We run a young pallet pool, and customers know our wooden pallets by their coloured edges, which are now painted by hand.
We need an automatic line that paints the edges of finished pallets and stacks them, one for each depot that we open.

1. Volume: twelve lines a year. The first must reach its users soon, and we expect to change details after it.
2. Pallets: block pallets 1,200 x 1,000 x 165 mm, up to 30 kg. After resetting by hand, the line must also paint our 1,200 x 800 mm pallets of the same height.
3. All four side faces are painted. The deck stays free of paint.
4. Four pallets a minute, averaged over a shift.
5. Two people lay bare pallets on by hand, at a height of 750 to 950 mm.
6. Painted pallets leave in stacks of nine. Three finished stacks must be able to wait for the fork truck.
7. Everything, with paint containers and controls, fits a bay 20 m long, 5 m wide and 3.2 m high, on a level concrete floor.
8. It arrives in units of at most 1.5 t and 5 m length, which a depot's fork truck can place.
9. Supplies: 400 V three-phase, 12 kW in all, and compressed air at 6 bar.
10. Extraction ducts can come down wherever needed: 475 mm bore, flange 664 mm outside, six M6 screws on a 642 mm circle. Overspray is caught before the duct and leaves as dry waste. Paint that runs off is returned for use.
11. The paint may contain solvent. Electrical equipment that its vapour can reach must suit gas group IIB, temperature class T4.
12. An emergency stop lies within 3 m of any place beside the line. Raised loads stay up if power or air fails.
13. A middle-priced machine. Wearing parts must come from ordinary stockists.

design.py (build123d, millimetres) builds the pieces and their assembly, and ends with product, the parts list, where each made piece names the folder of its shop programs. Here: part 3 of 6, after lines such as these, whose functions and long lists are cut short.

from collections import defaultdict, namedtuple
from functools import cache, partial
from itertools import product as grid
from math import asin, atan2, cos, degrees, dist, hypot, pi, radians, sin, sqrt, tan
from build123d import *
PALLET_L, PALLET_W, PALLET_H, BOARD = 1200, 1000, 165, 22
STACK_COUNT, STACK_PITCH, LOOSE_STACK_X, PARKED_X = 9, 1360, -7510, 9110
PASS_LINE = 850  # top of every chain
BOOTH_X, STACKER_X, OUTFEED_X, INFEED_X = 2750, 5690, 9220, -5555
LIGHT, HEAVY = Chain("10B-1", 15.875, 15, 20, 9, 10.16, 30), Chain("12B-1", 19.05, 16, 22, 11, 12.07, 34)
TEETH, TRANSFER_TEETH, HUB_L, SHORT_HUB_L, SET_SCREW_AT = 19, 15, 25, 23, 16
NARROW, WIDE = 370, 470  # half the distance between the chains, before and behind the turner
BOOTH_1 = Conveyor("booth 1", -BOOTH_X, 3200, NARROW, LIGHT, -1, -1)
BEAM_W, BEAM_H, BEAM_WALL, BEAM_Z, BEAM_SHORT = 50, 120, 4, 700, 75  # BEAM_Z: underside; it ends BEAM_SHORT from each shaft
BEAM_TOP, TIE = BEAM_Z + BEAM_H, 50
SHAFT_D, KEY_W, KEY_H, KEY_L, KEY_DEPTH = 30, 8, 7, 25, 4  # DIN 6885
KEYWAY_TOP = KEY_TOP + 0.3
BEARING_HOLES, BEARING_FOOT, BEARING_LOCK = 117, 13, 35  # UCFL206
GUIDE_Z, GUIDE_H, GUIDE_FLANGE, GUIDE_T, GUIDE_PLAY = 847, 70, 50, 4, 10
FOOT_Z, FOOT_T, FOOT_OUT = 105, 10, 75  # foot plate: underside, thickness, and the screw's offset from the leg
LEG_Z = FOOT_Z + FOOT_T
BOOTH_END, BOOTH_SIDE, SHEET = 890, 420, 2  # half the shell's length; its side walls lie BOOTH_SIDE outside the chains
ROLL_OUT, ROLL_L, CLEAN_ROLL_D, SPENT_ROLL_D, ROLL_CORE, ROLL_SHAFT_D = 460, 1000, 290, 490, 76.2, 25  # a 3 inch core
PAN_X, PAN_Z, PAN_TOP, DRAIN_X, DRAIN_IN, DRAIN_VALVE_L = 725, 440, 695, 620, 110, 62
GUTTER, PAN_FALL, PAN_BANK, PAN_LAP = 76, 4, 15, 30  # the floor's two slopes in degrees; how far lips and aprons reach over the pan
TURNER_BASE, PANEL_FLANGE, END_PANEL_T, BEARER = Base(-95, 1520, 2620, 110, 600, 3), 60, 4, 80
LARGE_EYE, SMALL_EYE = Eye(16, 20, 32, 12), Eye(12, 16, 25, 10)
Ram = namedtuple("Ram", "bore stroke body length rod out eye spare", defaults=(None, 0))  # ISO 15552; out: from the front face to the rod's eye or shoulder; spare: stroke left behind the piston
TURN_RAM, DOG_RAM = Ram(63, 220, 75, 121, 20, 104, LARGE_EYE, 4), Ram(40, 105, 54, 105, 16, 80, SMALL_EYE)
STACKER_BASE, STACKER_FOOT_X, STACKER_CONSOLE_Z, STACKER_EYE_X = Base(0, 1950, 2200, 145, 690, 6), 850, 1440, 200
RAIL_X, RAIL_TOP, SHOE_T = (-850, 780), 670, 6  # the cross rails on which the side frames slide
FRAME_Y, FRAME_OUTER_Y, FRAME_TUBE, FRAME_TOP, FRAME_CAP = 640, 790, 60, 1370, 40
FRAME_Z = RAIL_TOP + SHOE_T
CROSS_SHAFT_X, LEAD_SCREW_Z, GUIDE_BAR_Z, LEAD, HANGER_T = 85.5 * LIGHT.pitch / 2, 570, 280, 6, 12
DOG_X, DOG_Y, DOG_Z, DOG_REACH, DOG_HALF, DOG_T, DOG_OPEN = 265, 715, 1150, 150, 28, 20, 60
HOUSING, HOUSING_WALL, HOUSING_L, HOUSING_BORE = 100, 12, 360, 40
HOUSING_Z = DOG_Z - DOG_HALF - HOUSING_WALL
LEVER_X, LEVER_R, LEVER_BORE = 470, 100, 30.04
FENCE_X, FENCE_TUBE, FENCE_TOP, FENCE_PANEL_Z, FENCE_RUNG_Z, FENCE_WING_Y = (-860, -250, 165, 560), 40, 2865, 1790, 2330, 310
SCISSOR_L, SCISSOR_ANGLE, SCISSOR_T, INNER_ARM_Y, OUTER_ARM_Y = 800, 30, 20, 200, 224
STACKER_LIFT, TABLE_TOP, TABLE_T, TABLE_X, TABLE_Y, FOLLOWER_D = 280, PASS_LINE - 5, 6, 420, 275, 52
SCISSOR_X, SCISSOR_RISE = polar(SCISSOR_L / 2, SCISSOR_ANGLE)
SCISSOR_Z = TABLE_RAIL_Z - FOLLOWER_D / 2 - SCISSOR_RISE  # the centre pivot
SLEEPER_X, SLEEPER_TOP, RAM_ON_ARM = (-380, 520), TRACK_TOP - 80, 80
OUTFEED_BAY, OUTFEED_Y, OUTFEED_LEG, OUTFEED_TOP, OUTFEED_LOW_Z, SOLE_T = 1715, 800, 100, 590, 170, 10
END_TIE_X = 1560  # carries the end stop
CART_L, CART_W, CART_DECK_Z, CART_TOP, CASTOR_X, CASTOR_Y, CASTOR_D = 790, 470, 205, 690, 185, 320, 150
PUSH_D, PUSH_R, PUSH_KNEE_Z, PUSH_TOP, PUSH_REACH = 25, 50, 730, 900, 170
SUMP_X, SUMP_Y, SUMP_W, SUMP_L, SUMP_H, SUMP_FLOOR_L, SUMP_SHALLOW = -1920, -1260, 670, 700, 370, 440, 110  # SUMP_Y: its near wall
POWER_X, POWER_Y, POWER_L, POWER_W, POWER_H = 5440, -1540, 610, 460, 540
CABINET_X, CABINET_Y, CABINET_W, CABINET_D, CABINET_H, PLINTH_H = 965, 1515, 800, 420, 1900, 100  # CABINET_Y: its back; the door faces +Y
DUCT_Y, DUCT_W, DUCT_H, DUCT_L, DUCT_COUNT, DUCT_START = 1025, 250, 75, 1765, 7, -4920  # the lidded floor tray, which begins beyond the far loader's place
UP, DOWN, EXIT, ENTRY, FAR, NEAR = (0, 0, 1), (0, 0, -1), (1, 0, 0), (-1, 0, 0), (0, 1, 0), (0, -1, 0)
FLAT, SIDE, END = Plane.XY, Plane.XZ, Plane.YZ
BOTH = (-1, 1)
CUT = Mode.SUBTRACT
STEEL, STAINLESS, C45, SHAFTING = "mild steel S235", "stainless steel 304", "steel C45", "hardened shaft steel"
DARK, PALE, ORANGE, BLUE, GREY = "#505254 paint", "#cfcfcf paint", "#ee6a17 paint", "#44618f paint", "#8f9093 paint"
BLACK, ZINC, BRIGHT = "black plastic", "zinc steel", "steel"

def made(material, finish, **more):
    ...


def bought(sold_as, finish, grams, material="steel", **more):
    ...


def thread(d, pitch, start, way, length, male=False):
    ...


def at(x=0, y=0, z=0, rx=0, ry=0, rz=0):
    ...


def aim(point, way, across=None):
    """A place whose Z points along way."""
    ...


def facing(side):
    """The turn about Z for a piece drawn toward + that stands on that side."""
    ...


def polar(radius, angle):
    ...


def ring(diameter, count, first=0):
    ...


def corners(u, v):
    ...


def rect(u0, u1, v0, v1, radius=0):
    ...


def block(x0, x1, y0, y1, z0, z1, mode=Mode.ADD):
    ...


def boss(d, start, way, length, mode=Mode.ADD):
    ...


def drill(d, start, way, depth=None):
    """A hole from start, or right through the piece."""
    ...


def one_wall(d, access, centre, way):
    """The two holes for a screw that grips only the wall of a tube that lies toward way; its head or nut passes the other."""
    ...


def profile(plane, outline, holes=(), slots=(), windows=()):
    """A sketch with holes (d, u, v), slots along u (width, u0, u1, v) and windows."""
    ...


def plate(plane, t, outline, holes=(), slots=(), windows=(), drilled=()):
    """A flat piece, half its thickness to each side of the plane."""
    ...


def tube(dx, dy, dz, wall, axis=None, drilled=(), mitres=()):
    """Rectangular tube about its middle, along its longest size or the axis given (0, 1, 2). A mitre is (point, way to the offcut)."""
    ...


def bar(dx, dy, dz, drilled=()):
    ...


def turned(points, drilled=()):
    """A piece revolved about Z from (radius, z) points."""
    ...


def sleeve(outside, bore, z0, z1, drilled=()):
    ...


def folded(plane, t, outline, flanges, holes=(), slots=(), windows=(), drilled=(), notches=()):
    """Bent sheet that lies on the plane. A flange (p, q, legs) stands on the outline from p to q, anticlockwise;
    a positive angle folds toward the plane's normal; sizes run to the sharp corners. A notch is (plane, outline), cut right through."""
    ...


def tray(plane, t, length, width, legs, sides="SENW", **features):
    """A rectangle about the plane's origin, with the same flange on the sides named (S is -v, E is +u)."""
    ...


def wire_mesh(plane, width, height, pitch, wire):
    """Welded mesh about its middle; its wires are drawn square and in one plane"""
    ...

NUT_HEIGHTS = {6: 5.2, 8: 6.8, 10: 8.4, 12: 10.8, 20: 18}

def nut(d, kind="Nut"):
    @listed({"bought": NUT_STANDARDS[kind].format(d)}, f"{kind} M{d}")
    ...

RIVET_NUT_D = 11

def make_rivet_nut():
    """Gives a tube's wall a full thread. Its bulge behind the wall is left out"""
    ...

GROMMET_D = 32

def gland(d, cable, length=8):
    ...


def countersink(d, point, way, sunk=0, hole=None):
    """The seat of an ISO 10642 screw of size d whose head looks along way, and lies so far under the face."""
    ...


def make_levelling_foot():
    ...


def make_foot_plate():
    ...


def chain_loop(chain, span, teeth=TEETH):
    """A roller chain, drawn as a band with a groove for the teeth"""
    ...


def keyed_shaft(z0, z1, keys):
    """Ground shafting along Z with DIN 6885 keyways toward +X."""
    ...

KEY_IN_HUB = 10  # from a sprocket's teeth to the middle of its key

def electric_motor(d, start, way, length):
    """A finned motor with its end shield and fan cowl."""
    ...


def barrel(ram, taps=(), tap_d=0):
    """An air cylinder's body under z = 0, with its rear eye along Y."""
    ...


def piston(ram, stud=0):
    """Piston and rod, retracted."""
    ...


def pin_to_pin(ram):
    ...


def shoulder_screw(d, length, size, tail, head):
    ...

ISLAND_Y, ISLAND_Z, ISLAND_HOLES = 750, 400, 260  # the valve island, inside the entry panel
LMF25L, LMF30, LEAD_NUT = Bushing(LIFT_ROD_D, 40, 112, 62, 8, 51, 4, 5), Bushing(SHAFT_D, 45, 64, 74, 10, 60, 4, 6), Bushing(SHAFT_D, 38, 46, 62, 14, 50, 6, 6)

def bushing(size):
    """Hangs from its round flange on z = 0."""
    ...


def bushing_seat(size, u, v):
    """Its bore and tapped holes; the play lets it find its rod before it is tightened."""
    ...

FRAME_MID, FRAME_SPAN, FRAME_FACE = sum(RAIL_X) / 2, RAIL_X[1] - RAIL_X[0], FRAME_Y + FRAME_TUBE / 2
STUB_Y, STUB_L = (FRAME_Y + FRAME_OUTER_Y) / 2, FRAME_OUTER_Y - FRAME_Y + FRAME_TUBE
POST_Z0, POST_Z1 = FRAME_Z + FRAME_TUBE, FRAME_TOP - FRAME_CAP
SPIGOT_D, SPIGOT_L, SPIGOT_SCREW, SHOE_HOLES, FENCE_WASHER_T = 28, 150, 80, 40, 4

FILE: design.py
@made(STEEL, DARK)
def make_beam_pad():
    return bar(60, 30, BEAM_Z - RAIL_TOP)


@made(STEEL, DARK)
def make_frame_foot():
    return tube(FRAME_TUBE, STUB_L, FRAME_TUBE, 4, drilled=[(4, (0, s * SHOE_HOLES / 2, 0), DOWN, FRAME_TUBE) for s in BOTH])


@made("acetal (POM)", BLACK)
def make_frame_shoe():
    with BuildPart() as part:
        block(-20, 20, -STUB_L / 2, STUB_L / 2, 0, SHOE_T)
        for s in BOTH:
            countersink(4, (0, s * SHOE_HOLES / 2, 0), DOWN, 0.5)
    return part.part


@made(STEEL, DARK)
def make_frame_rail():
    return tube(FRAME_SPAN - FRAME_TUBE, FRAME_TUBE, FRAME_TUBE, 4)


@made(STEEL, DARK)
def make_frame_post():
    return tube(FRAME_TUBE, FRAME_TUBE, POST_Z1 - POST_Z0, 3)


@made(STEEL, DARK)
def make_frame_lower_strut():
    return tube(FRAME_TUBE, FRAME_TUBE, HOUSING_Z - FRAME_TUBE - POST_Z0, 3)


@made(STEEL, DARK)
def make_frame_upper_strut():
    return tube(FRAME_TUBE, FRAME_TUBE, POST_Z1 - HOUSING_Z, 3)


@made(STEEL, DARK)
def make_frame_head():
    return tube(FRAME_TUBE, STUB_L, FRAME_CAP, 4)


@made(STEEL, DARK)
def make_frame_top_rail():
    return tube(FRAME_SPAN - FRAME_TUBE, FRAME_TUBE, FRAME_CAP, 4)


@made(STEEL, DARK)
def make_fence_spigot():
    """A fence post slips over it with 4 of play each way, and a bolt draws one wall of the post against it.
    The upper bevel leads the post on; the lower one takes the weld, which is dressed flush"""
    r = SPIGOT_D / 2
    return turned([(0, 0), (r - 5, 0), (r, 5), (r, SPIGOT_L - 5), (r - 5, SPIGOT_L), (0, SPIGOT_L)], [(8, (0, 0, SPIGOT_SCREW), EXIT)])


@bought("heavy washer DIN 6340, 8.4 x 23 x 4", ZINC, 11)
def make_fence_washer():
    """Bridges the wide hole in the post."""
    return sleeve(23, 8.4, 0, FENCE_WASHER_T)


@made(STEEL, DARK)
def make_frame_guide():
    """Runs over the posts' inner faces; its flare gathers a pallet that is up to 45 off line"""
    x0, x1, v = RAIL_X[0] - FRAME_TUBE / 2, RAIL_X[1] + FRAME_TUBE / 2 - 10, GUIDE_H / 2
    return folded(SIDE, GUIDE_T, [(x0, -v), (x1, -v, 5), (x1, v, 5), (x0, v)], [((x0, v), (x0, -v), [(-15, 170)])])


@made(STEEL, DARK)
def make_frame_skirt():
    return plate(SIDE, 3, rect(-FRAME_SPAN / 2, FRAME_SPAN / 2, POST_Z0 + 5, PASS_LINE + 60))


@made(STEEL, DARK)
def make_frame_wing():
    """The next pallet passes under it."""
    return plate(END, 4, rect(FENCE_WING_Y, FRAME_FACE - 10, PASS_LINE + PALLET_H + 25, FRAME_TOP - 5, 5))


@made(STEEL, DARK)
def make_frame_hanger():
    """Reaches down to a lead screw's nut and a guide bar's bushing."""
    holes = bushing_seat(LMF30, 0, GUIDE_BAR_Z) + bushing_seat(LEAD_NUT, 0, LEAD_SCREW_Z)
    return plate(SIDE, HANGER_T, rect(-50, 50, GUIDE_BAR_Z - 45, POST_Z0 - 10, 10), holes)


LEVER_PIN = Vector(0, DOG_Y, DOG_Z) + Vector(0, *polar(LEVER_R, -DOG_OPEN / 2))
DOG_RAM_Z = LEVER_PIN.Z - pin_to_pin(DOG_RAM)


@made(STEEL, DARK)
def make_dog_ram_lug():
    y, z = LEVER_PIN.Y, DOG_RAM_Z
    outline = [(FRAME_FACE, FRAME_Z + 8), (y + 22, FRAME_Z + 8, 15), (y + 22, z + 22, 20), (y - 22, z + 22, 20), (y - 40, POST_Z0 - 8, 10), (FRAME_FACE, POST_Z0 - 8)]
    return plate(END, 12, outline, [(SMALL_EYE.thread, y, z)])


HOUSING_IN = FRAME_Y - FRAME_TUBE / 2 - DOG_Y  # its inner end, from the dog shaft
COVER_SCREW = 200, 35


@made(STEEL, ORANGE)
def make_dog_housing():
    """A channel about the dog shaft, +X outward; the closed dog lies on its floor."""
    y, floor = HOUSING / 2, -DOG_HALF
    with BuildPart() as part:
        block(HOUSING_IN, HOUSING_IN + HOUSING_L, -y, y, floor - HOUSING_WALL, floor - HOUSING_WALL + HOUSING)
        block(HOUSING_IN, HOUSING_IN + HOUSING_L, HOUSING_WALL - y, y - HOUSING_WALL, floor, HOUSING, CUT)
        drill(HOUSING_BORE, (0, 0, 0), FAR)
        drill(6, (COVER_SCREW[0], 0, COVER_SCREW[1]), FAR)
        for s in BOTH:
            drill(12, (s * BEARING_HOLES / 2, 0, 0), FAR)
    return part.part


@made(STEEL, ORANGE)
def make_dog_cover():
    y0, y1, top = 5, HOUSING_IN + HOUSING_L + SHEET + 3, HOUSING - HOUSING_WALL - DOG_HALF + 2 * SHEET
    return tray(Plane((0, (y0 + y1) / 2, top), x_dir=EXIT, z_dir=DOWN), SHEET, HOUSING + 2 * SHEET, y1 - y0, [(90, 50)], "SEW",
                drilled=[(6.6, (0, *COVER_SCREW), EXIT)], notches=[(END, [(0, 0), (110, 0), (60, 46), (0, 46)])])


def keyed_lever(outline, holes=()):
    """Drawn on the shaft's axis Z, its keyway and set screw toward +X."""
    with BuildPart() as part:
        extrude(profile(FLAT, outline, [(LEVER_BORE, 0, 0), *holes], windows=[rect(0, KEYWAY_TOP, -KEY_W / 2, KEY_W / 2)]), DOG_T / 2, both=True)
        drill(6, (0, 0, 0), EXIT, DOG_HALF)
    return part.part


@made(STEEL, ORANGE)
def make_dog():
    """Its finger, along +Y, reaches under the deck's lead board. At full lift it swings in with 9 to spare above and below."""
    h = DOG_HALF
    return keyed_lever([(h, DOG_REACH, 3), (14, DOG_REACH, 5), (7, 98, 15), (-h, 72, 10), (-h, 2 - h, h - 0.5), (h, 2 - h, 15)])


@made(STEEL, ORANGE)
def make_dog_lever():
    h = DOG_HALF
    pin = polar(LEVER_R, DOG_OPEN / 2 - 90)
    return keyed_lever([(h, h, 15), (-h, h, 20), (-h, -10, 20), (pin[0] - 10, pin[1] - 30, 18), (pin[0] + 31, pin[1] - 8, 18), (h, -20, 10)], [(SMALL_EYE.thread, *pin)])


@made(C45, BRIGHT)
def make_dog_shaft():
    return keyed_shaft(-DOG_X - HOUSING / 2 - 45, LEVER_X + 15, (-DOG_X, DOG_X, LEVER_X - 2))


DOG_CYLINDER = "air cylinder ISO 15552, bore 40, stroke 105, swivel eyes, with end switches"


@bought(DOG_CYLINDER, "aluminium", 1000, "aluminium")
def make_dog_cylinder():
    return barrel(DOG_RAM)


@bought(DOG_CYLINDER, "chrome", 450)
def make_dog_piston():
    return piston(DOG_RAM)


@made(SHAFTING, BRIGHT)
def make_guide_bar():
    z = STACKER_BASE.width / 2 + 42
    return turned(rect(0, SHAFT_D / 2, -z, z))


@bought("flanged linear ball bushing LMF30, sealed", BRIGHT, 400)
def make_frame_bushing():
    return bushing(LMF30)


WIDTH_SPROCKET_Y = STACKER_BASE.width / 2 + 55
RIGHT_SCREW, LEFT_SCREW = (f"lead screw Tr30 x 6, {hand} hand, ends machined, with flanged bronze nut" for hand in ("right", "left"))


@bought(RIGHT_SCREW, BRIGHT, 5300)
def make_right_lead_screw():
    return turned(rect(0, SHAFT_D / 2, 1, STACKER_BASE.width / 2 + 60))


@bought(LEFT_SCREW, BRIGHT, 5600)
def make_left_lead_screw():
    with BuildPart() as part:
        add(keyed_shaft(1, WIDTH_SPROCKET_Y + 35, [WIDTH_SPROCKET_Y + KEY_IN_HUB]))
        boss(ROLL_SHAFT_D, (0, 0, WIDTH_SPROCKET_Y + 35), UP, 38)
    return part.part


@bought(RIGHT_SCREW, "bronze", 390, "bronze")
def make_right_lead_nut():
    return bushing(LEAD_NUT)


@bought(LEFT_SCREW, "bronze", 390, "bronze")
def make_left_lead_nut():
    return bushing(LEAD_NUT)


@made(C45, ZINC)
def make_screw_coupling():
    return sleeve(54, SHAFT_D + 0.1, -35, 35, [(8, (0, 0, s * 18), EXIT, 30) for s in BOTH])


@bought("roller chain 10B-1, 186 links", "blackened steel", 2700)
def make_width_chain():
    return chain_loop(LIGHT, 2 * CROSS_SHAFT_X, TRANSFER_TEETH)


FENCE_BAYS = [((a + b) / 2, b - a - FENCE_TUBE) for a, b in zip(FENCE_X, FENCE_X[1:])]  # middle and clear width
WING_MID, WING_W = (FRAME_Y + FENCE_WING_Y) / 2, FRAME_Y - FENCE_WING_Y - FENCE_TUBE
FENCE_HEAD, MESH_PITCH, MESH_WIRE = FENCE_TOP - FENCE_TUBE, 50, 4


def fence_rail(bay):
    return tube(FENCE_BAYS[bay][1], FENCE_TUBE, FENCE_TUBE, 2)


@made(STEEL, PALE)
def make_fence_post():
    return tube(FENCE_TUBE, FENCE_TUBE, FENCE_HEAD - FRAME_TOP, 2, drilled=[(15.5, (0, 0, SPIGOT_SCREW - (FENCE_HEAD - FRAME_TOP) / 2), EXIT, FENCE_TUBE)])


@made(STEEL, PALE)
def make_fence_top_rail():
    return tube(FENCE_X[-1] - FENCE_X[0] + FENCE_TUBE, FENCE_TUBE, FENCE_TUBE, 2)


@made(STEEL, PALE)
def make_fence_entry_rail():
    return fence_rail(0)


@made(STEEL, PALE)
def make_fence_rung():
    return fence_rail(1)


@made(STEEL, PALE)
def make_fence_exit_rail():
    return fence_rail(2)


@made(STEEL, PALE)
def make_fence_wing_sill():
    return tube(FENCE_TUBE, WING_W, FENCE_TUBE, 2)


@made(STEEL, PALE)
def make_fence_wing_head():
    return tube(FENCE_TUBE, WING_W + FENCE_TUBE, FENCE_TUBE, 2)


def fence_sheet(bay):
    half = FENCE_BAYS[bay][1] / 2 + 30
    return plate(SIDE, 1.5, rect(-half, half, FRAME_TOP + 8, FENCE_PANEL_Z + 12))


@made(STEEL, PALE)
def make_fence_entry_sheet():
    return fence_sheet(0)


@made(STEEL, PALE)
def make_fence_exit_sheet():
    return fence_sheet(2)


MESH_H = FENCE_HEAD - FENCE_PANEL_Z - FENCE_TUBE / 2


@bought("welded mesh 50 x 50 x 4, 570 x 1015", PALE, 2400)
def make_entry_mesh():
    return wire_mesh(SIDE, FENCE_BAYS[0][1], MESH_H, MESH_PITCH, MESH_WIRE)


@bought("welded mesh 50 x 50 x 4, 355 x 1015", PALE, 1500)
def make_exit_mesh():
    return wire_mesh(SIDE, FENCE_BAYS[2][1], MESH_H, MESH_PITCH, MESH_WIRE)


@bought("welded mesh 50 x 50 x 4, 300 x 1415", PALE, 1800)
def make_wing_mesh():
    return wire_mesh(END, WING_W, FENCE_HEAD - FRAME_TOP - FENCE_TUBE, MESH_PITCH, MESH_WIRE)


HEIGHT_ARM_L, HEIGHT_EYE_Y, HEIGHT_EYE_TURN = 430, 350, -51


@made(STEEL, PALE)
def make_height_sensor_arm():
    return tube(FENCE_TUBE, HEIGHT_ARM_L, FENCE_TUBE, 2, drilled=one_wall(9, 15, (0, HEIGHT_EYE_Y - HEIGHT_ARM_L / 2, 0), DOWN))


@bought("laser distance sensor, 24 V, in a swivel guard housing with M12 plug", "#a8a8aa paint", 700, "aluminium", threads=[thread(8, 1.25, (0, 0, 0), DOWN, 15)])
def make_height_sensor():
    """Its lens looks 30 degrees down. It is swung on its screw to look through the fence's open bay, where it reads the seventh to ninth pallet."""
    with BuildPart() as part:
        extrude(profile(END, [(-65, 0), (65, 0), (65, -120, 15), (-30, -120, 15), (-65, -60, 15)]), 30, both=True)
        boss(30, (0, -45, -88), (0, *polar(1, 210)), 6)
        drill(8, (0, 0, 0), DOWN, 15)
    return part.part


# The scissor lift
SCISSOR_PIN_D, BUSH_D, TRACK_Y, CLEVIS_Y, CLEVIS_T, SPREADER = 25, 30, 211, 24, 12, 60
SPREADER_ON_ARM = RAM_ON_ARM + 80
RAM_FOOT = SLEEPER_X[1], 0, SLEEPER_TOP + 32
RAM_TIP = polar(RAM_ON_ARM, SCISSOR_ANGLE)[0], 0, SCISSOR_Z + polar(RAM_ON_ARM, SCISSOR_ANGLE)[1]
OIL_STROKE, OIL_CLOSED, OIL_DEAD, OIL_EYE_BACK = 250, 540, 145, 45  # closed: pin to pin; dead: gland, piston and end cap
OIL_SPARE = dist(RAM_FOOT, RAM_TIP) - OIL_CLOSED  # the lift leaves 9 of the stroke unused at each end
OIL_RAM = Ram(63, OIL_STROKE, 76, OIL_DEAD, 36, OIL_CLOSED + OIL_SPARE - OIL_STROKE - OIL_DEAD - OIL_EYE_BACK, spare=OIL_SPARE)
ROLLER_SEAT, BUSH_FLANGE, SHIM_T = 20.02, 2, 1.8  # 20 H7 for a KR52's stud
SCISSOR_END = FOLLOWER_D / 2 - 3  # an arm's end stays inside its roller, clear of track and table rail


@made(STEEL, DARK)
def make_scissor_track():
    return tube(SLEEPER_X[1] - SLEEPER_X[0] + BEARER, 80, 80, 4)


def scissor_arm(foot, middle, top):
    """Along X; the three sizes are its holes, which are bored and tapped (M20) in line once a pair is welded."""
    x, end = SCISSOR_L / 2, SCISSOR_END
    lower = [(-x - end, 2 - end, end - 1), (-x / 2, -38, 200), (x / 2, -38, 200), (x + end, 2 - end, end - 1)]
    return plate(SIDE, SCISSOR_T, lower + [(-u, -v, r) for u, v, r in lower], [(foot, -x, 0), (middle, 0, 0), (top, x, 0)])


@made(STEEL, DARK)
def make_inner_arm():
    return scissor_arm(BUSH_D, 20, ROLLER_SEAT)


@made(STEEL, DARK)
def make_outer_arm():
    return scissor_arm(ROLLER_SEAT, BUSH_D, BUSH_D)


@made(STEEL, DARK)
def make_inner_spreader():
    return tube(SPREADER, 2 * INNER_ARM_Y - SCISSOR_T, SPREADER, 8)


@made(STEEL, DARK)
def make_outer_spreader():
    return tube(SPREADER, 2 * OUTER_ARM_Y - SCISSOR_T, SPREADER, 8)


def lug(t, height, d):
    """Stands on z = -height, its hole on the origin."""
    return plate(SIDE, t, [(-30, -height), (30, -height), (24, 25, 20), (-24, 25, 20)], [(d, 0, 0)])


@made(STEEL, DARK)
def make_pivot_lug():
    return lug(SCISSOR_T, FOLLOWER_D / 2, 20)


@made(STEEL, DARK)
def make_foot_clevis():
    return lug(CLEVIS_T, RAM_FOOT[2] - SLEEPER_TOP, SCISSOR_PIN_D + 0.3)


@made(STEEL, DARK)
def make_arm_clevis():
    return lug(CLEVIS_T, SPREADER_ON_ARM - RAM_ON_ARM - SPREADER / 2, SCISSOR_PIN_D + 0.3)


@bought("flanged bronze bush 25 x 30 x 22", "bronze", 45, "bronze")
def make_scissor_bush():
    r = SCISSOR_PIN_D / 2 + 0.03
    return turned([(r, -BUSH_FLANGE), (19, -BUSH_FLANGE), (19, 0), (BUSH_D / 2, 0), (BUSH_D / 2, SCISSOR_T), (r, SCISSOR_T)])


@bought("shim rings DIN 988, 25 x 35, a pack of 0.8 to 2.8", BRIGHT, 7)
def make_scissor_shim():
    """Chosen at fitting: they take up 2 either way in the widths of welded frames and lugs."""
    return sleeve(35, SCISSOR_PIN_D + 0.1, -BUSH_FLANGE - SHIM_T, -BUSH_FLANGE)


@bought("shoulder screw 25 x 25, M20", "blackened steel", 230, threads=[thread(20, 2.5, (0, 0, 0), DOWN, 19, True)])
def make_scissor_pin():
    return shoulder_screw(SCISSOR_PIN_D, 25, 20, 19, 36)


@bought("fitted bolt 25 x 60, M20", "blackened steel", 385, threads=[thread(20, 2.5, (0, 0, 0), DOWN, 24, True)])
def make_ram_pin():
    return shoulder_screw(SCISSOR_PIN_D, 2 * CLEVIS_Y + CLEVIS_T, 20, 24, 36)


@bought("stud track roller KR52, sealed: stud 20 h7, M20 x 1.5", BRIGHT, 450, threads=[thread(20, 1.5, (0, 0, -19), DOWN, 21, True)])
def make_track_roller():
    """Its ring turns on needles; drawn as one piece"""
    return turned([(0, -40), (10, -40), (10, 0), (16, 0), (16, 2), (FOLLOWER_D / 2, 2), (FOLLOWER_D / 2, 26), (0, 26)])


@made(STEEL, DARK)
def make_roller_keeper():
    """With the track it makes the slot in which a roller runs."""
    r, x0, x1 = FOLLOWER_D / 2, 35, SCISSOR_X + FOLLOWER_D / 2 + 5
    top = r + 0.5
    return plate(SIDE, 12, [(x0 - 20, -r), (x0, -r), (x0, top, 5), (x1, top, 5), (x1, -r), (x1 + 20, -r), (x1 + 20, r + 20, 10), (x0 - 20, r + 20, 10)])


@made(STEEL, DARK)
def make_table_rail():
    return tube(2 * TABLE_X - 20, 80, 40, 4)

@made(STEEL, DARK)
def make_lift_table():
    return plate(FLAT, TABLE_T, rect(-TABLE_X - 35, TABLE_X + 35, -TABLE_Y, TABLE_Y, 20))


OIL_CYLINDER = f"hydraulic cylinder 63/36 x {OIL_STROKE}, {OIL_CLOSED} between eyes, 160 bar, with wiper, end cushions, counterbalance load-holding valve and position sensor 24 V"


@bought(OIL_CYLINDER, "black paint", 8500)
def make_oil_cylinder():
    ram = OIL_RAM
    back = ram.length + ram.stroke
    with BuildPart() as part:
        boss(ram.body, (0, 0, 0), DOWN, back)
        block(-20, 20, 0, 75, 30 - back, 100 - back)
        extrude(profile(SIDE, rect(-24, 24, -back - OIL_EYE_BACK - 24, 30 - back, 23), [(SCISSOR_PIN_D + 0.1, 0, -back - OIL_EYE_BACK)]), 15.8, both=True)
        drill(ram.bore + 0.1, (0, 0, -60), DOWN, ram.stroke + 50)
        drill(ram.rod + 0.1, (0, 0, 0), DOWN, 60)
    return part.part


@bought(OIL_CYLINDER, "chrome", 4600)
def make_oil_piston():
    ram = OIL_RAM
    back = ram.stroke + 110 - ram.spare
    with BuildPart() as part:
        boss(ram.bore, (0, 0, -back), UP, 50)
        boss(ram.rod, (0, 0, -back), UP, back + ram.out - 60)
        extrude(profile(SIDE, [(-16, ram.out - 65), (16, ram.out - 65), (27, ram.out + 24, 22), (-27, ram.out + 24, 22)], [(SCISSOR_PIN_D + 0.1, 0, ram.out)]), 15.8, both=True)
    return part.part


@made(STEEL, PALE)
def make_stacker_console_post():
    return tube(80, 60, STACKER_CONSOLE_Z - 5 - ISLAND_Z, 3)


# ---------------------------------------------------------------- outfeed


@made(STEEL, PALE)
def make_outfeed_leg():
    return tube(OUTFEED_LEG, OUTFEED_LEG, OUTFEED_TOP - SOLE_T, 4)


@made(STEEL, PALE)
def make_outfeed_sole():
    return plate(FLAT, SOLE_T, rect(-60, 60, -60, 115, 8), [(17.5, 0, 85), (15, 0, 0)])


@made(STEEL, PALE)
def make_outfeed_leg_cap():
    half = OUTFEED_LEG / 2 - 1
    return plate(FLAT, 3, rect(-half, half, -half, half, 5))


@made(STEEL, PALE)
def make_outfeed_cross_rail():
    return tube(BEARER, 2 * OUTFEED_Y - OUTFEED_LEG, BEARER, 4)


@made(STEEL, PALE)
def make_outfeed_brace():
    return tube(TIE, 2 * OUTFEED_Y - OUTFEED_LEG, TIE, 3)


@made(STEEL, PALE)
def make_outfeed_side_rail():
    return tube(OUTFEED_BAY - OUTFEED_LEG, 80, 60, 3)


@made(STEEL, PALE)
def make_outfeed_panel():
    half = (OUTFEED_BAY - OUTFEED_LEG) / 2
    return plate(SIDE, SHEET, rect(-half, half, OUTFEED_LOW_Z + 30, OUTFEED_TOP - 70))


@made(STEEL, DARK)
def make_outfeed_riser():
    return tube(60, BEAM_W, BEAM_Z - OUTFEED_TOP, 4)


@made(STEEL, DARK)
def make_end_stop():
    """The last stack stands against it, with 0.9 kN while the chains close up the others"""
    x0, face, z = END_TIE_X - TIE / 2, PARKED_X + STACK_PITCH + PALLET_W / 2 + 1 - OUTFEED_X, BEAM_Z + TIE
    return plate(SIDE, 8, [(x0, z), (face + 80, z, 20), (face + 80, PASS_LINE + 80, 10), (face, PASS_LINE + 80, 5), (face, z + 80, 10), (x0, z + 80, 20)])


# ---------------------------------------------------------------- paint carts and pump tank

CASTOR_HOLES, GRIP_HOLES, DECK_PLATE, AXLE_PLATE = corners(30, 40), 120, 4, 10
CASTOR_TOP = CART_DECK_Z - DECK_PLATE - AXLE_PLATE
TANK_L, TANK_W, TANK_Y = CART_L - 70, CART_W - 20, 25
PUSH_X, PUSH_Y = CART_W / 2 - 25, 25 - CART_L / 2


@made(STEEL, PALE)
def make_cart_deck():
    return tray(Plane((0, 0, CART_DECK_Z), x_dir=EXIT, z_dir=DOWN), DECK_PLATE, CART_W, CART_L, [(90, 30)])


@made(STEEL, PALE)
def make_castor_bearer():
    x = CART_W / 2 - 2 * DECK_PLATE
    return plate(FLAT, AXLE_PLATE, rect(-x, x, -55, 55, 5), [(8, s * CASTOR_X + u, v) for s in BOTH for u, v in CASTOR_HOLES], windows=[rect(-130, 130, -35, 35, 10)])


def push_handle_path():
    side = [(PUSH_Y, CART_DECK_Z), (PUSH_Y, PUSH_KNEE_Z), (PUSH_Y - PUSH_REACH, PUSH_TOP)]
    return [(-PUSH_X, *p) for p in side] + [(PUSH_X, *p) for p in side[::-1]]


@made(STEEL, PALE)
def make_push_handle():
    with BuildPart() as part:
        with BuildLine():
            FilletPolyline(*push_handle_path(), radius=PUSH_R)
        with BuildSketch(Plane(push_handle_path()[0])):
            Circle(PUSH_D / 2)
            Circle(PUSH_D / 2 - 2.5, mode=CUT)
        sweep()
    return part.part


@made(STEEL, PALE)
def make_cart_cheek():
    """Keeps the tank on the deck."""
    y0, y1, z = TANK_Y - TANK_L / 2, TANK_Y + TANK_L / 2, CART_DECK_Z
    return plate(END, 3, [(y0, z), (y1, z), (y1, z + 110), (y1 - 20, z + 110), (y1 - 110, z + 35, 20), (y0 + 130, z + 35, 20), (y0 + 20, z + 170), (y0, z + 170)])


@made(STEEL, PALE)
def make_cart_bolster():
    return bar(TANK_W - 30, 30, 10)


CASTOR = "castor 150 with brake, red polyurethane tread"


@bought(CASTOR, ZINC, 900)
def make_castor_fork():
    top = CASTOR_TOP
    with BuildPart() as part:
        extrude(profile(FLAT.offset(top), rect(-43, 43, -52, 52, 5), [(9, *p) for p in CASTOR_HOLES]), -4)
        boss(66, (0, 0, top), DOWN, 35)
        extrude(profile(END, [(30, top - 30), (-30, top - 30), (-48, CASTOR_D / 2 - 15, 12), (-12, CASTOR_D / 2 - 15, 12)]), 25, both=True)
        block(-21, 21, -60, 60, 0, top - 38, CUT)
        boss(12, (-28, -30, CASTOR_D / 2), EXIT, 56)
    return part.part


@bought(CASTOR, "#b8404c plastic", 700, "PA6")
def make_castor_wheel():
    r = CASTOR_D / 2
    return turned([(6, -21), (18, -21), (18, -8), (r - 18, -8), (r - 18, -19), (r, -19, 8), (r, 19, 8), (r - 18, 19), (r - 18, 8), (18, 8), (18, 21), (6, 21)])


TANK_Z, SUCTION = CART_DECK_Z + 10, (-120, 130)
TANK_H = CART_TOP - 4 - TANK_Z
TANK_RIM, STUD_DOWN = 20, 40  # each tank's earth stud stands this far under its rim, in the wall toward the booth


@made(STAINLESS, GREY)
def make_tank_floor():
    holes = [(6.6, (s * GRIP_HOLES / 2, 0, TANK_H - 90), NEAR, TANK_L) for s in BOTH] + [(6.6, (0, 0, TANK_H - STUD_DOWN), FAR, TANK_L)]
    return tray(FLAT, 1.5, TANK_W - 6, TANK_L, [(90, TANK_H)], "SN", drilled=holes)


@made(STAINLESS, GREY)
def make_tank_side():
    """Its rim is folded inward under the lid, and keeps the wall straight against the paint"""
    y = TANK_L / 2
    return folded(END, 1.5, rect(-y, y, 0, TANK_H), [((y - 2, TANK_H), (2 - y, TANK_H), [(90, TANK_RIM)])])


def lid(width, length, sides, holes=()):
    """Its underside lies on z = 0."""
    return tray(Plane((0, 0, 1.5), x_dir=EXIT, z_dir=DOWN), 1.5, width, length, [(90, 20)], sides, holes=[(d, x, -y) for d, x, y in holes])


@made(STAINLESS, GREY)
def make_tank_lid():
    """One half; the suction hose goes through its hole."""
    return lid(TANK_W + 5, TANK_L / 2 + 3, "SEW", [(6.6, s * GRIP_HOLES / 2, 0) for s in BOTH] + [(GROMMET_D, *SUCTION)])


@bought("bridge handle 120, black polyamide, inserts M6", BLACK, 60, "PA6", threads=[thread(6, 1, (s * GRIP_HOLES / 2, 0, 0), UP, 12) for s in BOTH])
def make_grip():
    x = GRIP_HOLES / 2
    outline = [(-x - 12, 0), (10 - x, 0), (14 - x, 32, 10), (x - 14, 32, 10), (x - 10, 0), (x + 12, 0), (x + 6, 48, 20), (-x - 6, 48, 20)]
    return plate(SIDE, 24, outline, drilled=[(6, (s * x, 0, 0), UP, 12) for s in BOTH])


SUMP_Z, SUMP_LID_L, SUMP_LID_OUT, SUMP_PUMP_Y, SUMP_PUMP_PCD = 8, 420, 8, 190, 170
LEVEL_Y, LEVEL_Z, LEVEL_FLANGE, LEVEL_FLANGE_T, LEVEL_PCD = 340, 260, 120, 10, 92
SUMP_STUD = -200, SUMP_L, SUMP_H - STUD_DOWN
PUMP_ENTRY, PUMP_ENTRY_D, PUMP_ENTRY_L, PUMP_GLAND_L, PUMP_LEAD_D = Vector(0, 125, 130), 20, 18, 15, 9  # in the pump's terminal box, M20 x 1.5 to IEC 60079-1
FUNNEL_X, FUNNEL_Y = BOOTH_1.x + DRAIN_X - SUMP_X, DRAIN_IN - NARROW - BOOTH_SIDE - SUMP_Y  # under the drain valve
FUNNEL_SUNK, FUNNEL_HOLE, FUNNEL_LAP, FUNNEL_SEAM = 40, 50, 20, 8  # FUNNEL_SEAM: how far under the rim it meets the far wall


def sump_outline():
    return [(0, SUMP_Z), (SUMP_FLOOR_L, SUMP_Z), (SUMP_L, SUMP_H - SUMP_SHALLOW), (SUMP_L, SUMP_H), (0, SUMP_H)]


@made(STAINLESS, GREY)
def make_sump_floor():
    x, rise, run = SUMP_W / 2 - SHEET, SUMP_H - SUMP_SHALLOW - SUMP_Z, SUMP_L - SUMP_FLOOR_L
    slope = degrees(atan2(rise, run))
    flanges = [((x, SUMP_FLOOR_L), (-x, SUMP_FLOOR_L), [(slope, hypot(rise, run)), (90 - slope, SUMP_SHALLOW)]), ((-x, 0), (x, 0), [(90, SUMP_H - SUMP_Z)])]
    return folded(FLAT.offset(SUMP_Z), SHEET, rect(-x, x, 0, SUMP_FLOOR_L), flanges, drilled=[(6.6, SUMP_STUD, NEAR, SHEET)])


@made(STAINLESS, GREY)
def make_sump_side():
    return plate(END, SHEET, sump_outline())


@made(STAINLESS, GREY)
def make_sump_switch_side():
    return plate(END, SHEET, sump_outline(), [(40, LEVEL_Y, LEVEL_Z), *[(6.6, LEVEL_Y + u, LEVEL_Z + v) for u, v in ring(LEVEL_PCD, 4, 45)]])


@made(STAINLESS, GREY)
def make_sump_funnel():
    """Seal-welded into the tank's open end, it covers the paint up to the lid and carries the lid's edge. The tank fills and breathes through its hole"""
    x, v = SUMP_W / 2 - SHEET, GUTTER / 2

    def bank(run, rise):
        return degrees(atan2(rise, run)), hypot(rise, run)

    near = bank(FUNNEL_Y - v - SUMP_LID_L + SUMP_LID_OUT, FUNNEL_SUNK - SHEET)
    far = bank(SUMP_L - SHEET - FUNNEL_Y - v, FUNNEL_SUNK - FUNNEL_SEAM)
    flanges = [((-x, -v), (x, -v), [near, (-near[0], FUNNEL_LAP)]), ((x, v), (-x, v), [far])]
    return folded(Plane((0, FUNNEL_Y, SUMP_H - FUNNEL_SUNK)), SHEET, rect(-x, x, -v, v), flanges, [(FUNNEL_HOLE, FUNNEL_X, 0)])


@bought("side-mounted float switch, ATEX II 1/2G Ex ia IIB T4, NAMUR contact 8.2 V, with gasket, flange PCD 92, switching differential 100", GREY, 900, "stainless steel")
def make_level_switch():
    """Starts the pump 60 under the tank's rim, and stops it while its intake is still covered. Drawn as one piece"""
    r, t = LEVEL_FLANGE / 2, LEVEL_FLANGE_T
    outline = [(0, -190), (18, -190, 8), (18, -100, 8), (4, -100), (4, 0), (r, 0), (r, t), (32, t), (32, t + 20, 4), (0, t + 20)]
    return turned(outline, [(6.6, (*p, 0), UP) for p in ring(LEVEL_PCD, 4, 45)])


@made(STAINLESS, GREY)
def make_sump_skid():
    return plate(FLAT, SUMP_Z, rect(-SUMP_W / 2 - 35, SUMP_W / 2 + 35, -25, 25, 5))


@made(STAINLESS, GREY)
def make_sump_leg():
    return tube(30, 30, SUMP_H - 40 - SUMP_Z, 2)


@made(STAINLESS, GREY)
def make_sump_pad():
    return plate(FLAT, SUMP_Z, rect(-35, 35, -35, 35, 5), [(11, 0, 0)])


SUMP_GRIP_X = SUMP_W / 2 - 60


@made(STAINLESS, GREY)
def make_sump_lid():
    v = SUMP_LID_L / 2 - SUMP_LID_OUT - SUMP_PUMP_Y
    holes = [(135, 0, v), *[(6.6, x, v + y) for x, y in ring(SUMP_PUMP_PCD + 30, 4, 45)], *[(6.6, x, v + y) for x, y in corners(SUMP_GRIP_X, GRIP_HOLES / 2)]]
    return tray(Plane((0, SUMP_LID_L / 2 - SUMP_LID_OUT, SUMP_H + 3), x_dir=EXIT, z_dir=DOWN), 3, SUMP_W + 2 * SUMP_LID_OUT, SUMP_LID_L, [(90, 25)], "NEW", holes=holes)


SUMP_PUMP = "immersion pump, ATEX II 1/2G: flameproof motor Ex db IIB T4, IP66, 400 V 370 W, with thermistors; stainless wet end Ex h, 50 l/min, with 60 mesh suction strainer"


@bought(SUMP_PUMP, BLUE, 20000, "cast iron", threads=[thread(PUMP_ENTRY_D, 1.5, PUMP_ENTRY, NEAR, PUMP_ENTRY_L)])
def make_sump_pump():
    with BuildPart() as part:
        extrude(profile(FLAT, rect(-85, 85, -85, 85, 12), [(6.6, *p) for p in ring(SUMP_PUMP_PCD + 30, 4, 45)]), 8)
        electric_motor(170, (0, 0, 8), UP, 245)
        block(-40, 40, 60, PUMP_ENTRY.Y, PUMP_ENTRY.Z - 40, PUMP_ENTRY.Z + 40)
        boss(60, (0, 0, 0), DOWN, 270)
        boss(128, (0, 0, -270), DOWN, 60)
        boss(110, (0, 0, -330), DOWN, 22)
        drill(PUMP_ENTRY_D, PUMP_ENTRY, NEAR, PUMP_ENTRY_L)
    return part.part


@bought("flameproof cable gland M20 x 1.5, Ex db IIB, with cable clamp", "nickel", 70, "brass", threads=[thread(PUMP_ENTRY_D, 1.5, (0, 0, 0), DOWN, PUMP_GLAND_L, True)])
def make_pump_gland():
    return gland(PUMP_ENTRY_D, PUMP_LEAD_D, PUMP_GLAND_L)


# ---------------------------------------------------------------- hydraulic unit

POWER_SCREW_X, POWER_SCREW_Z, OIL_TRAY_T = 270, 30, 5


@made(STEEL, "#48484a paint")
def make_oil_tray():
    """Catches leaks under the power unit. Its corners are welded shut, and drawn open"""
    return tray(FLAT, OIL_TRAY_T, POWER_L - 12, POWER_W - 2 * SHEET, [(90, 45)], drilled=[(5, (s * POWER_SCREW_X, 0, POWER_SCREW_Z), FAR) for s in BOTH])


@bought("hydraulic power unit, 400 V 2200 W, 100 bar pump of 22 l/min, relief set to 50 bar, 40 l tank, pressure-compensated proportional 4/3 valve 24 V with ramps", BLUE, 42000)
def make_power_unit():
    """Only its level gauge is seen through the cover."""
    x, y = POWER_L / 2 - 6, POWER_W / 2 - SHEET
    with BuildPart() as part:
        block(15 - x, x - 15, 15 - y, y - 15, OIL_TRAY_T, 300)
        block(-200, -40, -130, 10, 300, 325)
        electric_motor(190, (30, -60, 405), ENTRY, 290)
        boss(110, (30, -60, 405), EXIT, 150)
        block(120, 240, 60, 160, 300, 440)
        block(150, 210, 87, 133, 440, 490)
        boss(44, (80, 110, 465), EXIT, 200)
        block(215, 255, 1 - y, 20 - y, 120, 290)
    return part.part


@made(STEEL, "#48484a paint")
def make_power_cover():
    """Each end has a hand hole, a column of vents and a long vent under them."""
    openings = [rect(-195, -65, 450, 480, 14), rect(-55, 130, 185, 195, 4), *[rect(15, 125, z, z + 10, 4) for z in range(255, 440, 30)]]
    return tray(Plane((0, 0, POWER_H), x_dir=EXIT, z_dir=DOWN), SHEET, POWER_L, POWER_W - 2 * SHEET, [(90, POWER_H)], "EW", notches=[(END, opening) for opening in openings])


def power_wall(windows, gate=()):
    first, *others = rect(-POWER_L / 2, POWER_L / 2, 0, POWER_H, 4)
    return plate(SIDE, SHEET, [first, *gate, *others], [(5.5, s * POWER_SCREW_X, POWER_SCREW_Z) for s in BOTH], windows=windows)


@made(STEEL, "#48484a paint")
def make_power_cover_front():
    return power_wall([rect(212, 258, 115, 295, 5)])


@made(STEEL, "#48484a paint")
def make_power_cover_back():
    """With the motor's vents, and a gate so that the cover lifts off over the hoses"""
    return power_wall([rect(-260, 60, z, z + 10, 4) for z in range(120, 500, 40)], [(110, 0), (110, 445, 15), (240, 445, 15), (240, 0)])


# ---------------------------------------------------------------- cabinet and cable tray

ENCLOSURE, DOOR_T, MOUNT_Y, MOUNT_T = "steel enclosure 800 x 1800 x 400, IP55, with plinth, gland plate, lifting eyes and locking door", 20, 30, 4
MOUNT_STUDS = [(x, z) for x in (-330, 330) for z in (250, 1780)]
MOUNT_HOLE = 10  # ISO 273 coarse for M8
HINGE = CABINET_W / 2 + 2, CABINET_D + 2
HINGE_Z = (400, 1600)
SWITCH_X, SWITCH_Y, SWITCH_Z, HANDLE_HOLES, MAINS_Y, MAINS_Z, PLATE_EARTH = 265, 85, 1330, 48, 275, 160, (300, 290)
INLET_Y, INLET_PITCH, INLET_COLUMNS, INLET_ROWS, INLET_T = 95, 16, 13, 4, 12  # the cable entry plate in the cabinet's floor
INLET_W, INLET_D = (INLET_COLUMNS + 1) * INLET_PITCH, (INLET_ROWS + 1) * INLET_PITCH  # its opening
INLET_SCREWS = corners(INLET_W / 2 + 12, INLET_D / 2)
INLETS = [(INLET_PITCH * (column - (INLET_COLUMNS - 1) / 2), INLET_PITCH * (row - (INLET_ROWS - 1) / 2)) for row, column in grid(range(INLET_ROWS), range(INLET_COLUMNS))]


@bought(ENCLOSURE, "#c4c4c4 paint", 75000, threads=[thread(8, 1.25, (x, MOUNT_Y, z), NEAR, 20) for x, z in MOUNT_STUDS] + [thread(25, 1.5, (CABINET_W / 2, MAINS_Y, MAINS_Z), ENTRY, 8)]
        + [thread(6, 1, (u, INLET_Y + v, PLINTH_H + SHEET), DOWN, 12) for u, v in INLET_SCREWS])
def make_cabinet():
    x, y = CABINET_W / 2, CABINET_D - DOOR_T
    with BuildPart() as part:
        block(-x, x, 0, y, 0, CABINET_H)
        block(SHEET - x, x - SHEET, SHEET, y - SHEET, PLINTH_H + SHEET, CABINET_H - SHEET, CUT)
        block(SHEET - x, x - SHEET, SHEET, y - SHEET, 1, PLINTH_H, CUT)
        block(30 - x, x - 30, y - 10, y, PLINTH_H + 30, CABINET_H - 30, CUT)
        block(5 - DUCT_W / 2, DUCT_W / 2 - 5, 0, 10, 1, DUCT_H - 5, CUT)  # the branch tray covers this way into the plinth
        block(-INLET_W / 2, INLET_W / 2, INLET_Y - INLET_D / 2, INLET_Y + INLET_D / 2, PLINTH_H, PLINTH_H + SHEET, CUT)
        for u, v in INLET_SCREWS:
            boss(12, (u, INLET_Y + v, PLINTH_H + SHEET), DOWN, 12)
            drill(6, (u, INLET_Y + v, PLINTH_H + SHEET), DOWN, 12)
        boss(34, (x, MAINS_Y, MAINS_Z), ENTRY, 8)
        drill(25, (x, MAINS_Y, MAINS_Z), ENTRY, 10)
        for d, dz in ((10, 0), (4.5, -HANDLE_HOLES / 2), (4.5, HANDLE_HOLES / 2)):
            drill(d, (x, SWITCH_Y, SWITCH_Z + dz), ENTRY, 10)
        for u, z in MOUNT_STUDS:
            boss(20, (u, 1, z), FAR, MOUNT_Y - 1)
            drill(8, (u, MOUNT_Y, z), NEAR, 20)
        for u, v in corners(x - 35, y / 2 - 35):
            extrude(profile(SIDE.offset(-y / 2 - v), rect(u - 22, u + 22, CABINET_H - 1, CABINET_H + 45, 18), [(24, u, CABINET_H + 24)]), 5, both=True)
        for z in HINGE_Z:
            block(x - 1, x + 10, y - 20, y, z - 35, z - 20)
            block(x + 1, x + 10, y - 20, HINGE[1] + 4, z - 35, z - 20)
            boss(6, (HINGE[0] + 3, HINGE[1], z - 30), UP, 50)
    return part.part


@bought(ENCLOSURE, "#c4c4c4 paint", 22000)
def make_cabinet_door():
    """With its lock handle"""
    x, y = CABINET_W / 2 - 4, CABINET_D - DOOR_T
    with BuildPart() as part:
        block(-x, x, y, CABINET_D, PLINTH_H + 4, CABINET_H - 4)
        block(SHEET - x, x - SHEET, y, CABINET_D - SHEET, PLINTH_H + 6, CABINET_H - 6, CUT)
        block(30 - x, 60 - x, CABINET_D, CABINET_D + 20, 950, 1110)
        for z in HINGE_Z:
            block(x - 20, HINGE[0] + 3, CABINET_D - 1, CABINET_D + 5, z - 20, z + 20)
            boss(12, (HINGE[0] + 3, HINGE[1], z - 20), UP, 40)
            drill(6.1, (HINGE[0] + 3, HINGE[1], z - 20), UP, 40)
    return part.part


@bought(f"cable entry plate IP65 with gasket and {len(INLETS)} gripping membranes for leads of 4 to 11", "grey plastic", 260, "PA6")
def make_cable_entry_plate():
    """Seals each lead, and takes its strain. The membranes are drawn as holes"""
    u, v = INLET_W / 2 + 22, INLET_D / 2 + 12
    return plate(FLAT.offset(INLET_T / 2), INLET_T, rect(-u, u, -v, v, 8), [(11, *p) for p in INLETS] + [(6.6, *p) for p in INLET_SCREWS])


# What the cabinet holds
Device = namedtuple("Device", "width height depth modules")
INVERTER, CONTROLLER, SUPPLY, SAFETY_RELAY = Device(80, 200, 165, 1), Device(330, 100, 75, 5), Device(70, 125, 125, 1), Device(45, 100, 120, 2)
MAIN_SWITCH, BREAKERS, CONTACTORS, TERMINALS, TRUNKING = Device(90, 100, 110, 1), Device(486, 90, 70, 9), Device(330, 95, 100, 6), Device(560, 60, 45, 14), Device(620, 40, 60, 1)
INVERTER_X, INVERTER_Z, TERMINAL_Z = [-250 + 100 * k for k in range(6)], 760, 380


def device(size):
    """A row of modules on its own foot or length of DIN rail, with a fixing hole at each of two corners."""
    w, h, step = size.width / 2, size.height / 2, size.width / size.modules
    with BuildPart() as part:
        extrude(profile(SIDE, rect(-w, w, -h - 20, h + 20), [(4.5, *p) for p in device_holes(size)]), -3)
        for k in range(size.modules):
            block(k * step - w + 0.5, (k + 1) * step - w - 0.5, 0, size.depth - 12, -h, h)
            block(k * step - w + 5, (k + 1) * step - w - 5, 0, size.depth, -h / 2, h / 2)
    return part.part


def device_holes(size):
    return [(s * (size.width / 2 - 12), s * (size.height / 2 + 11)) for s in BOTH]


@bought("frequency inverter, 400 V 1500 W, with cooling fan, field bus, safe torque off and brake relay", "#2b2f36 plastic", 1400, "PC")
def make_inverter():
    return device(INVERTER)


@bought("PLC, 24 V, 48 inputs, 32 outputs, two counters, two analogue inputs and an analogue output, field-bus master", "#4a5560 plastic", 1300, "PC")
def make_controller():
    return device(CONTROLLER)


@bought("power supply, 400 V to 24 V 10 A", "aluminium", 1000, "aluminium")
def make_power_supply():
    return device(SUPPLY)


@bought("two-channel safety relay, 24 V", "yellow plastic", 300, "PC")
def make_safety_relay():
    return device(SAFETY_RELAY)


@bought("side-operated main switch, 400 V 40 A, with earth terminal", "#c0281e plastic", 400, "PC")
def make_main_switch():
    return device(MAIN_SWITCH)


@bought("padlockable rotary handle with extension shaft", "#c0281e plastic", 150, "PC", threads=[thread(4, 0.7, (0, 0, s * HANDLE_HOLES / 2), EXIT, 9) for s in BOTH])
def make_isolator_handle():
    """Works the main switch from outside the shut cabinet; drawn as one piece"""
    with BuildPart() as part:
        extrude(profile(END, rect(-33, 33, -33, 33, 5)), 12)
        block(12, 38, -7, 7, -30, 30)
        boss(8, (0, 0, 0), ENTRY, (CABINET_W - MAIN_SWITCH.width) / 2 - SWITCH_X + 0.5)
        for s in BOTH:
            drill(4, (0, 0, s * HANDLE_HOLES / 2), EXIT, 9)
    return part.part


@bought("nine three-pole circuit breakers, 400 V, on rail and busbar", "white plastic", 3300, "PC")
def make_breaker_row():
    return device(BREAKERS)


@bought("two safety contactors and four motor starters, 400 V, coils 24 V, on rail", "#4a5560 plastic", 3000, "PC")
def make_contactor_row():
    return device(CONTACTORS)


@bought("terminal blocks with earth terminals and, behind a partition, three isolating Ex barriers [Ex ia Ga], on rail", "grey plastic", 1650, "PA6")
def make_terminal_row():
    return device(TERMINALS)


@bought("wiring duct 40 x 60 with lid", "#d8d8d8 plastic", 400, "PVC")
def make_wiring_duct():
    return device(TRUNKING)


PANEL_LAYOUT = [(make_controller, CONTROLLER, -120, 1650), (make_safety_relay, SAFETY_RELAY, 120, 1650), (make_power_supply, SUPPLY, 230, 1650),
                (make_main_switch, MAIN_SWITCH, SWITCH_X, SWITCH_Z), (make_breaker_row, BREAKERS, -60, SWITCH_Z), (make_contactor_row, CONTACTORS, 0, 1130),
                *[(make_inverter, INVERTER, x, INVERTER_Z) for x in INVERTER_X], (make_terminal_row, TERMINALS, 0, TERMINAL_Z),
                *[(make_wiring_duct, TRUNKING, 0, z) for z in (530, 980, 1490)]]


@made("galvanised steel DX51D", ZINC)
def make_mounting_plate():
    taps = [(4, x + u, z + v) for _, size, x, z in PANEL_LAYOUT for u, v in device_holes(size)]
    return plate(SIDE, MOUNT_T, rect(-350, 350, 220, 1810, 5), [(MOUNT_HOLE, *p) for p in MOUNT_STUDS] + [(4, *PLATE_EARTH), *taps])


DUCT_X = [DUCT_START + (k + 0.5) * DUCT_L for k in range(DUCT_COUNT)]
TEE = min(DUCT_X, key=lambda x: abs(x - CABINET_X))
DUCT_ANCHORS = [(9, x, 20 - DUCT_W / 2) for x in (-800, 0, 800)]
BRANCH_L = CABINET_Y - DUCT_Y - DUCT_W / 2
OUTLETS, OUTLET_Z = range(-770, 771, 220), 30  # holes for grommets in the near wall
DUCT_TOP, DUCT_SKIRT, DUCT_BOLT_X, DUCT_BOLT_Z = DUCT_H + 2 * SHEET, [(90, 28)], 700, DUCT_H - 13  # the lids
DUCT_LID = Plane((0, 0, DUCT_TOP), x_dir=EXIT, z_dir=DOWN)
DUCT_LID_HOLES = [(9, (s * DUCT_BOLT_X, 0, DUCT_BOLT_Z), FAR) for s in BOTH]


def duct(notches=()):
    """The far wall takes the lid's bolts and an earth screw."""
    holes = [(GROMMET_D, (x, 0, OUTLET_Z), NEAR, DUCT_W) for x in OUTLETS] + [(RIVET_NUT_D, (s * DUCT_BOLT_X, 0, DUCT_BOLT_Z), FAR, DUCT_W) for s in BOTH]
    return tray(FLAT, SHEET, DUCT_L, DUCT_W, [(90, DUCT_H)], "SN", holes=DUCT_ANCHORS, drilled=[*holes, (6.6, (0, 0, OUTLET_Z), FAR, DUCT_W)], notches=notches)


def branch_notch(half):
    x = CABINET_X - TEE
    return [(FLAT, rect(x - half, x + half, DUCT_W / 2 - 6, DUCT_W))]


@made("galvanised steel DX51D", ZINC)
def make_cable_tray():
    return duct()


@made("galvanised steel DX51D", ZINC)
def make_cable_tray_tee():
    return duct(branch_notch(DUCT_W / 2 - 10))


@made("galvanised steel DX51D", ZINC)
def make_cable_tray_branch():
    return tray(FLAT, SHEET, DUCT_W, BRANCH_L, [(90, DUCT_H)], "EW", drilled=[(RIVET_NUT_D, (0, 0, DUCT_BOLT_Z), EXIT), (6.6, (0, 0, OUTLET_Z), EXIT, DUCT_W)])


@made("galvanised steel DX51D", ZINC)
def make_tray_lid():
    return tray(DUCT_LID, SHEET, DUCT_L, DUCT_W + 2 * SHEET, DUCT_SKIRT, "SN", drilled=DUCT_LID_HOLES)


@made("galvanised steel DX51D", ZINC)
def make_tray_tee_lid():
    return tray(DUCT_LID, SHEET, DUCT_L, DUCT_W + 2 * SHEET, DUCT_SKIRT, "SN", drilled=DUCT_LID_HOLES, notches=branch_notch(DUCT_W / 2 + 3))


@made("galvanised steel DX51D", ZINC)
def make_tray_end_lid():
    """Its flap, toward +X, shuts the tray's end."""
    u, v = DUCT_L / 2, DUCT_W / 2 + SHEET
    flanges = [((-u, -v), (u - 3, -v), DUCT_SKIRT), ((u - 3, v), (-u, v), DUCT_SKIRT), ((u + SHEET, 5 - v), (u + SHEET, v - 5), [(90, DUCT_TOP - SHEET)])]
    return folded(DUCT_LID, SHEET, rect(-u, u + SHEET, -v, v), flanges, drilled=DUCT_LID_HOLES)


@made("galvanised steel DX51D", ZINC)
def make_tray_branch_lid():
    return tray(DUCT_LID, SHEET, DUCT_W + 2 * SHEET, BRANCH_L, DUCT_SKIRT, "EW", drilled=[(9, (0, 0, DUCT_BOLT_Z), EXIT)])


# ---------------------------------------------------------------- putting together

places, bodies, solids = defaultdict(list), defaultdict(list, frame=[]), {}
joins, joints, couples, loops, drives, stops, followers, cables, mounted, beside, order = ([] for _ in range(11))


def numbers(vector):
    return [round(v, 4) for v in Vector(vector)]


def seam(a, b):
    """Whether two copies meet along enough of an edge to be welded."""
    (one, first), (other, second) = solids[a], solids[b]
    shared = sorted(min(p, q) - max(r, s) for p, q, r, s in zip(first.max, second.max, first.min, second.min))
    return shared[0] > -0.1 and shared[1] > 1 and shared[2] > 9 and one.distance_to(other) < 0.1

class Group:
    """Pieces that are put together aside, in order. Places and ways are given from the group's origin."""

    def __init__(self, name, origin=Location(), body="frame"):
        self.name, self.origin, self.body, self.steps, self.copies = name, origin, body, [], []

    def aside(self, name, body=None):
        return Group(f"{self.name} {name}", self.origin, body or self.body)

    def point(self, point):
        return numbers((self.origin * Pos(Vector(point))).position)

    def way(self, way):
        return numbers(Vector(self.point(way)) - self.origin.position)

    def copy(self, make, place, body=None):
        places[make.title].append(self.origin * place)
        name, solid = f"{make.title}-{len(places[make.title])}", self.origin * place * make()
        solids[name] = solid, solid.bounding_box(optimal=False)
        bodies[body or self.body].append(name)
        return name

    def step(self, names, copies, way, travel=None):
        """Without a travel, the pieces come from beyond all that is there. A list of moves gives a way round corners."""
        step = {"put": names}
        if isinstance(way, str):
            step["in_place"] = way
        elif isinstance(way, list):
            step["path"] = [self.way(move) for move in way]
        elif self.copies:
            way = Vector(self.way(way))

            def reach(some):
                return [Vector(*corner).dot(way) for c in some for corner in grid(*zip(solids[c][1].min, solids[c][1].max))]

            step |= {"from": numbers(way), "travel": travel or max(round(max(reach(self.copies)) - min(reach(copies))), 0) + 20}
        self.steps.append(step)
        self.copies += copies

    def put(self, make, place, way=UP, travel=None, body=None, **joined):
        name = self.copy(make, place, body)
        self.step([name], [name], way, travel)
        joins.extend([name, other, how] for how, others in joined.items() for other in ([others] if isinstance(others, str) else others))
        return name

    def unit(self, parts, place, way=UP, travel=None):
        """The (piece, body) parts of one bought unit, in one step."""
        names = [self.copy(make, place, body) for make, body in parts]
        self.step(names, names, way, travel)
        return names

    def weld(self, make, place, way=UP, travel=None):
        """MIG fillet welds (TIG on stainless) to all of the group that the piece meets."""
        name = self.put(make, place, way, travel)
        joins.extend([name, other, "weld"] for other in self.copies[:-1] if seam(name, other))
        return name

    def fasten(self, make, point, way, body=None, then=()):
        """A screw or nut whose head looks along way; then: its further moves on the way out."""
        travel = round(make().bounding_box().size.Z) + 15
        return self.put(make, aim(point, way), [Vector(way) * travel, *then] if then else way, travel, body)

    def rivet(self, point, way):
        """Sets a rivet nut in the wall that looks along way."""
        name = self.fasten(make_rivet_nut, point, way)
        joins.extend([name, other, "crimp"] for other in self.copies[:-1] if seam(name, other))

    def add(self, group, way=UP, travel=None):
        order.append({"group": group.name, "steps": group.steps})
        self.step(["@" + group.name], group.copies, way, travel)

    def joint(self, name, kind, point, axis, on="frame", **more):
        """A joint that moves the body of the same name."""
        joints.append({"name": name, "type": kind, "on": on, "moves": name, "at": self.point(point), "axis": self.way(axis), **more})
        return name


def weld_feet(frame, spots):
    """A foot plate under each (x, y), pointing away from the centre line."""
    for x, y in spots:
        frame.weld(make_foot_plate, at(x, y, FOOT_Z + FOOT_T / 2, rz=facing(y)), DOWN)


def fit_feet(station, spots):
    for x, y in spots:
        y += FOOT_OUT if y > 0 else -FOOT_OUT
        foot = station.aside(f"foot {len(places[make_levelling_foot.title]) + 1}")
        mounted.append(foot.put(make_levelling_foot, at(x, y)))
        foot.put(nut(20), at(x, y, FOOT_Z - NUT_HEIGHTS[20]))
        station.add(foot, DOWN)
        station.put(nut(20), at(x, y, LEG_Z), UP, 60)
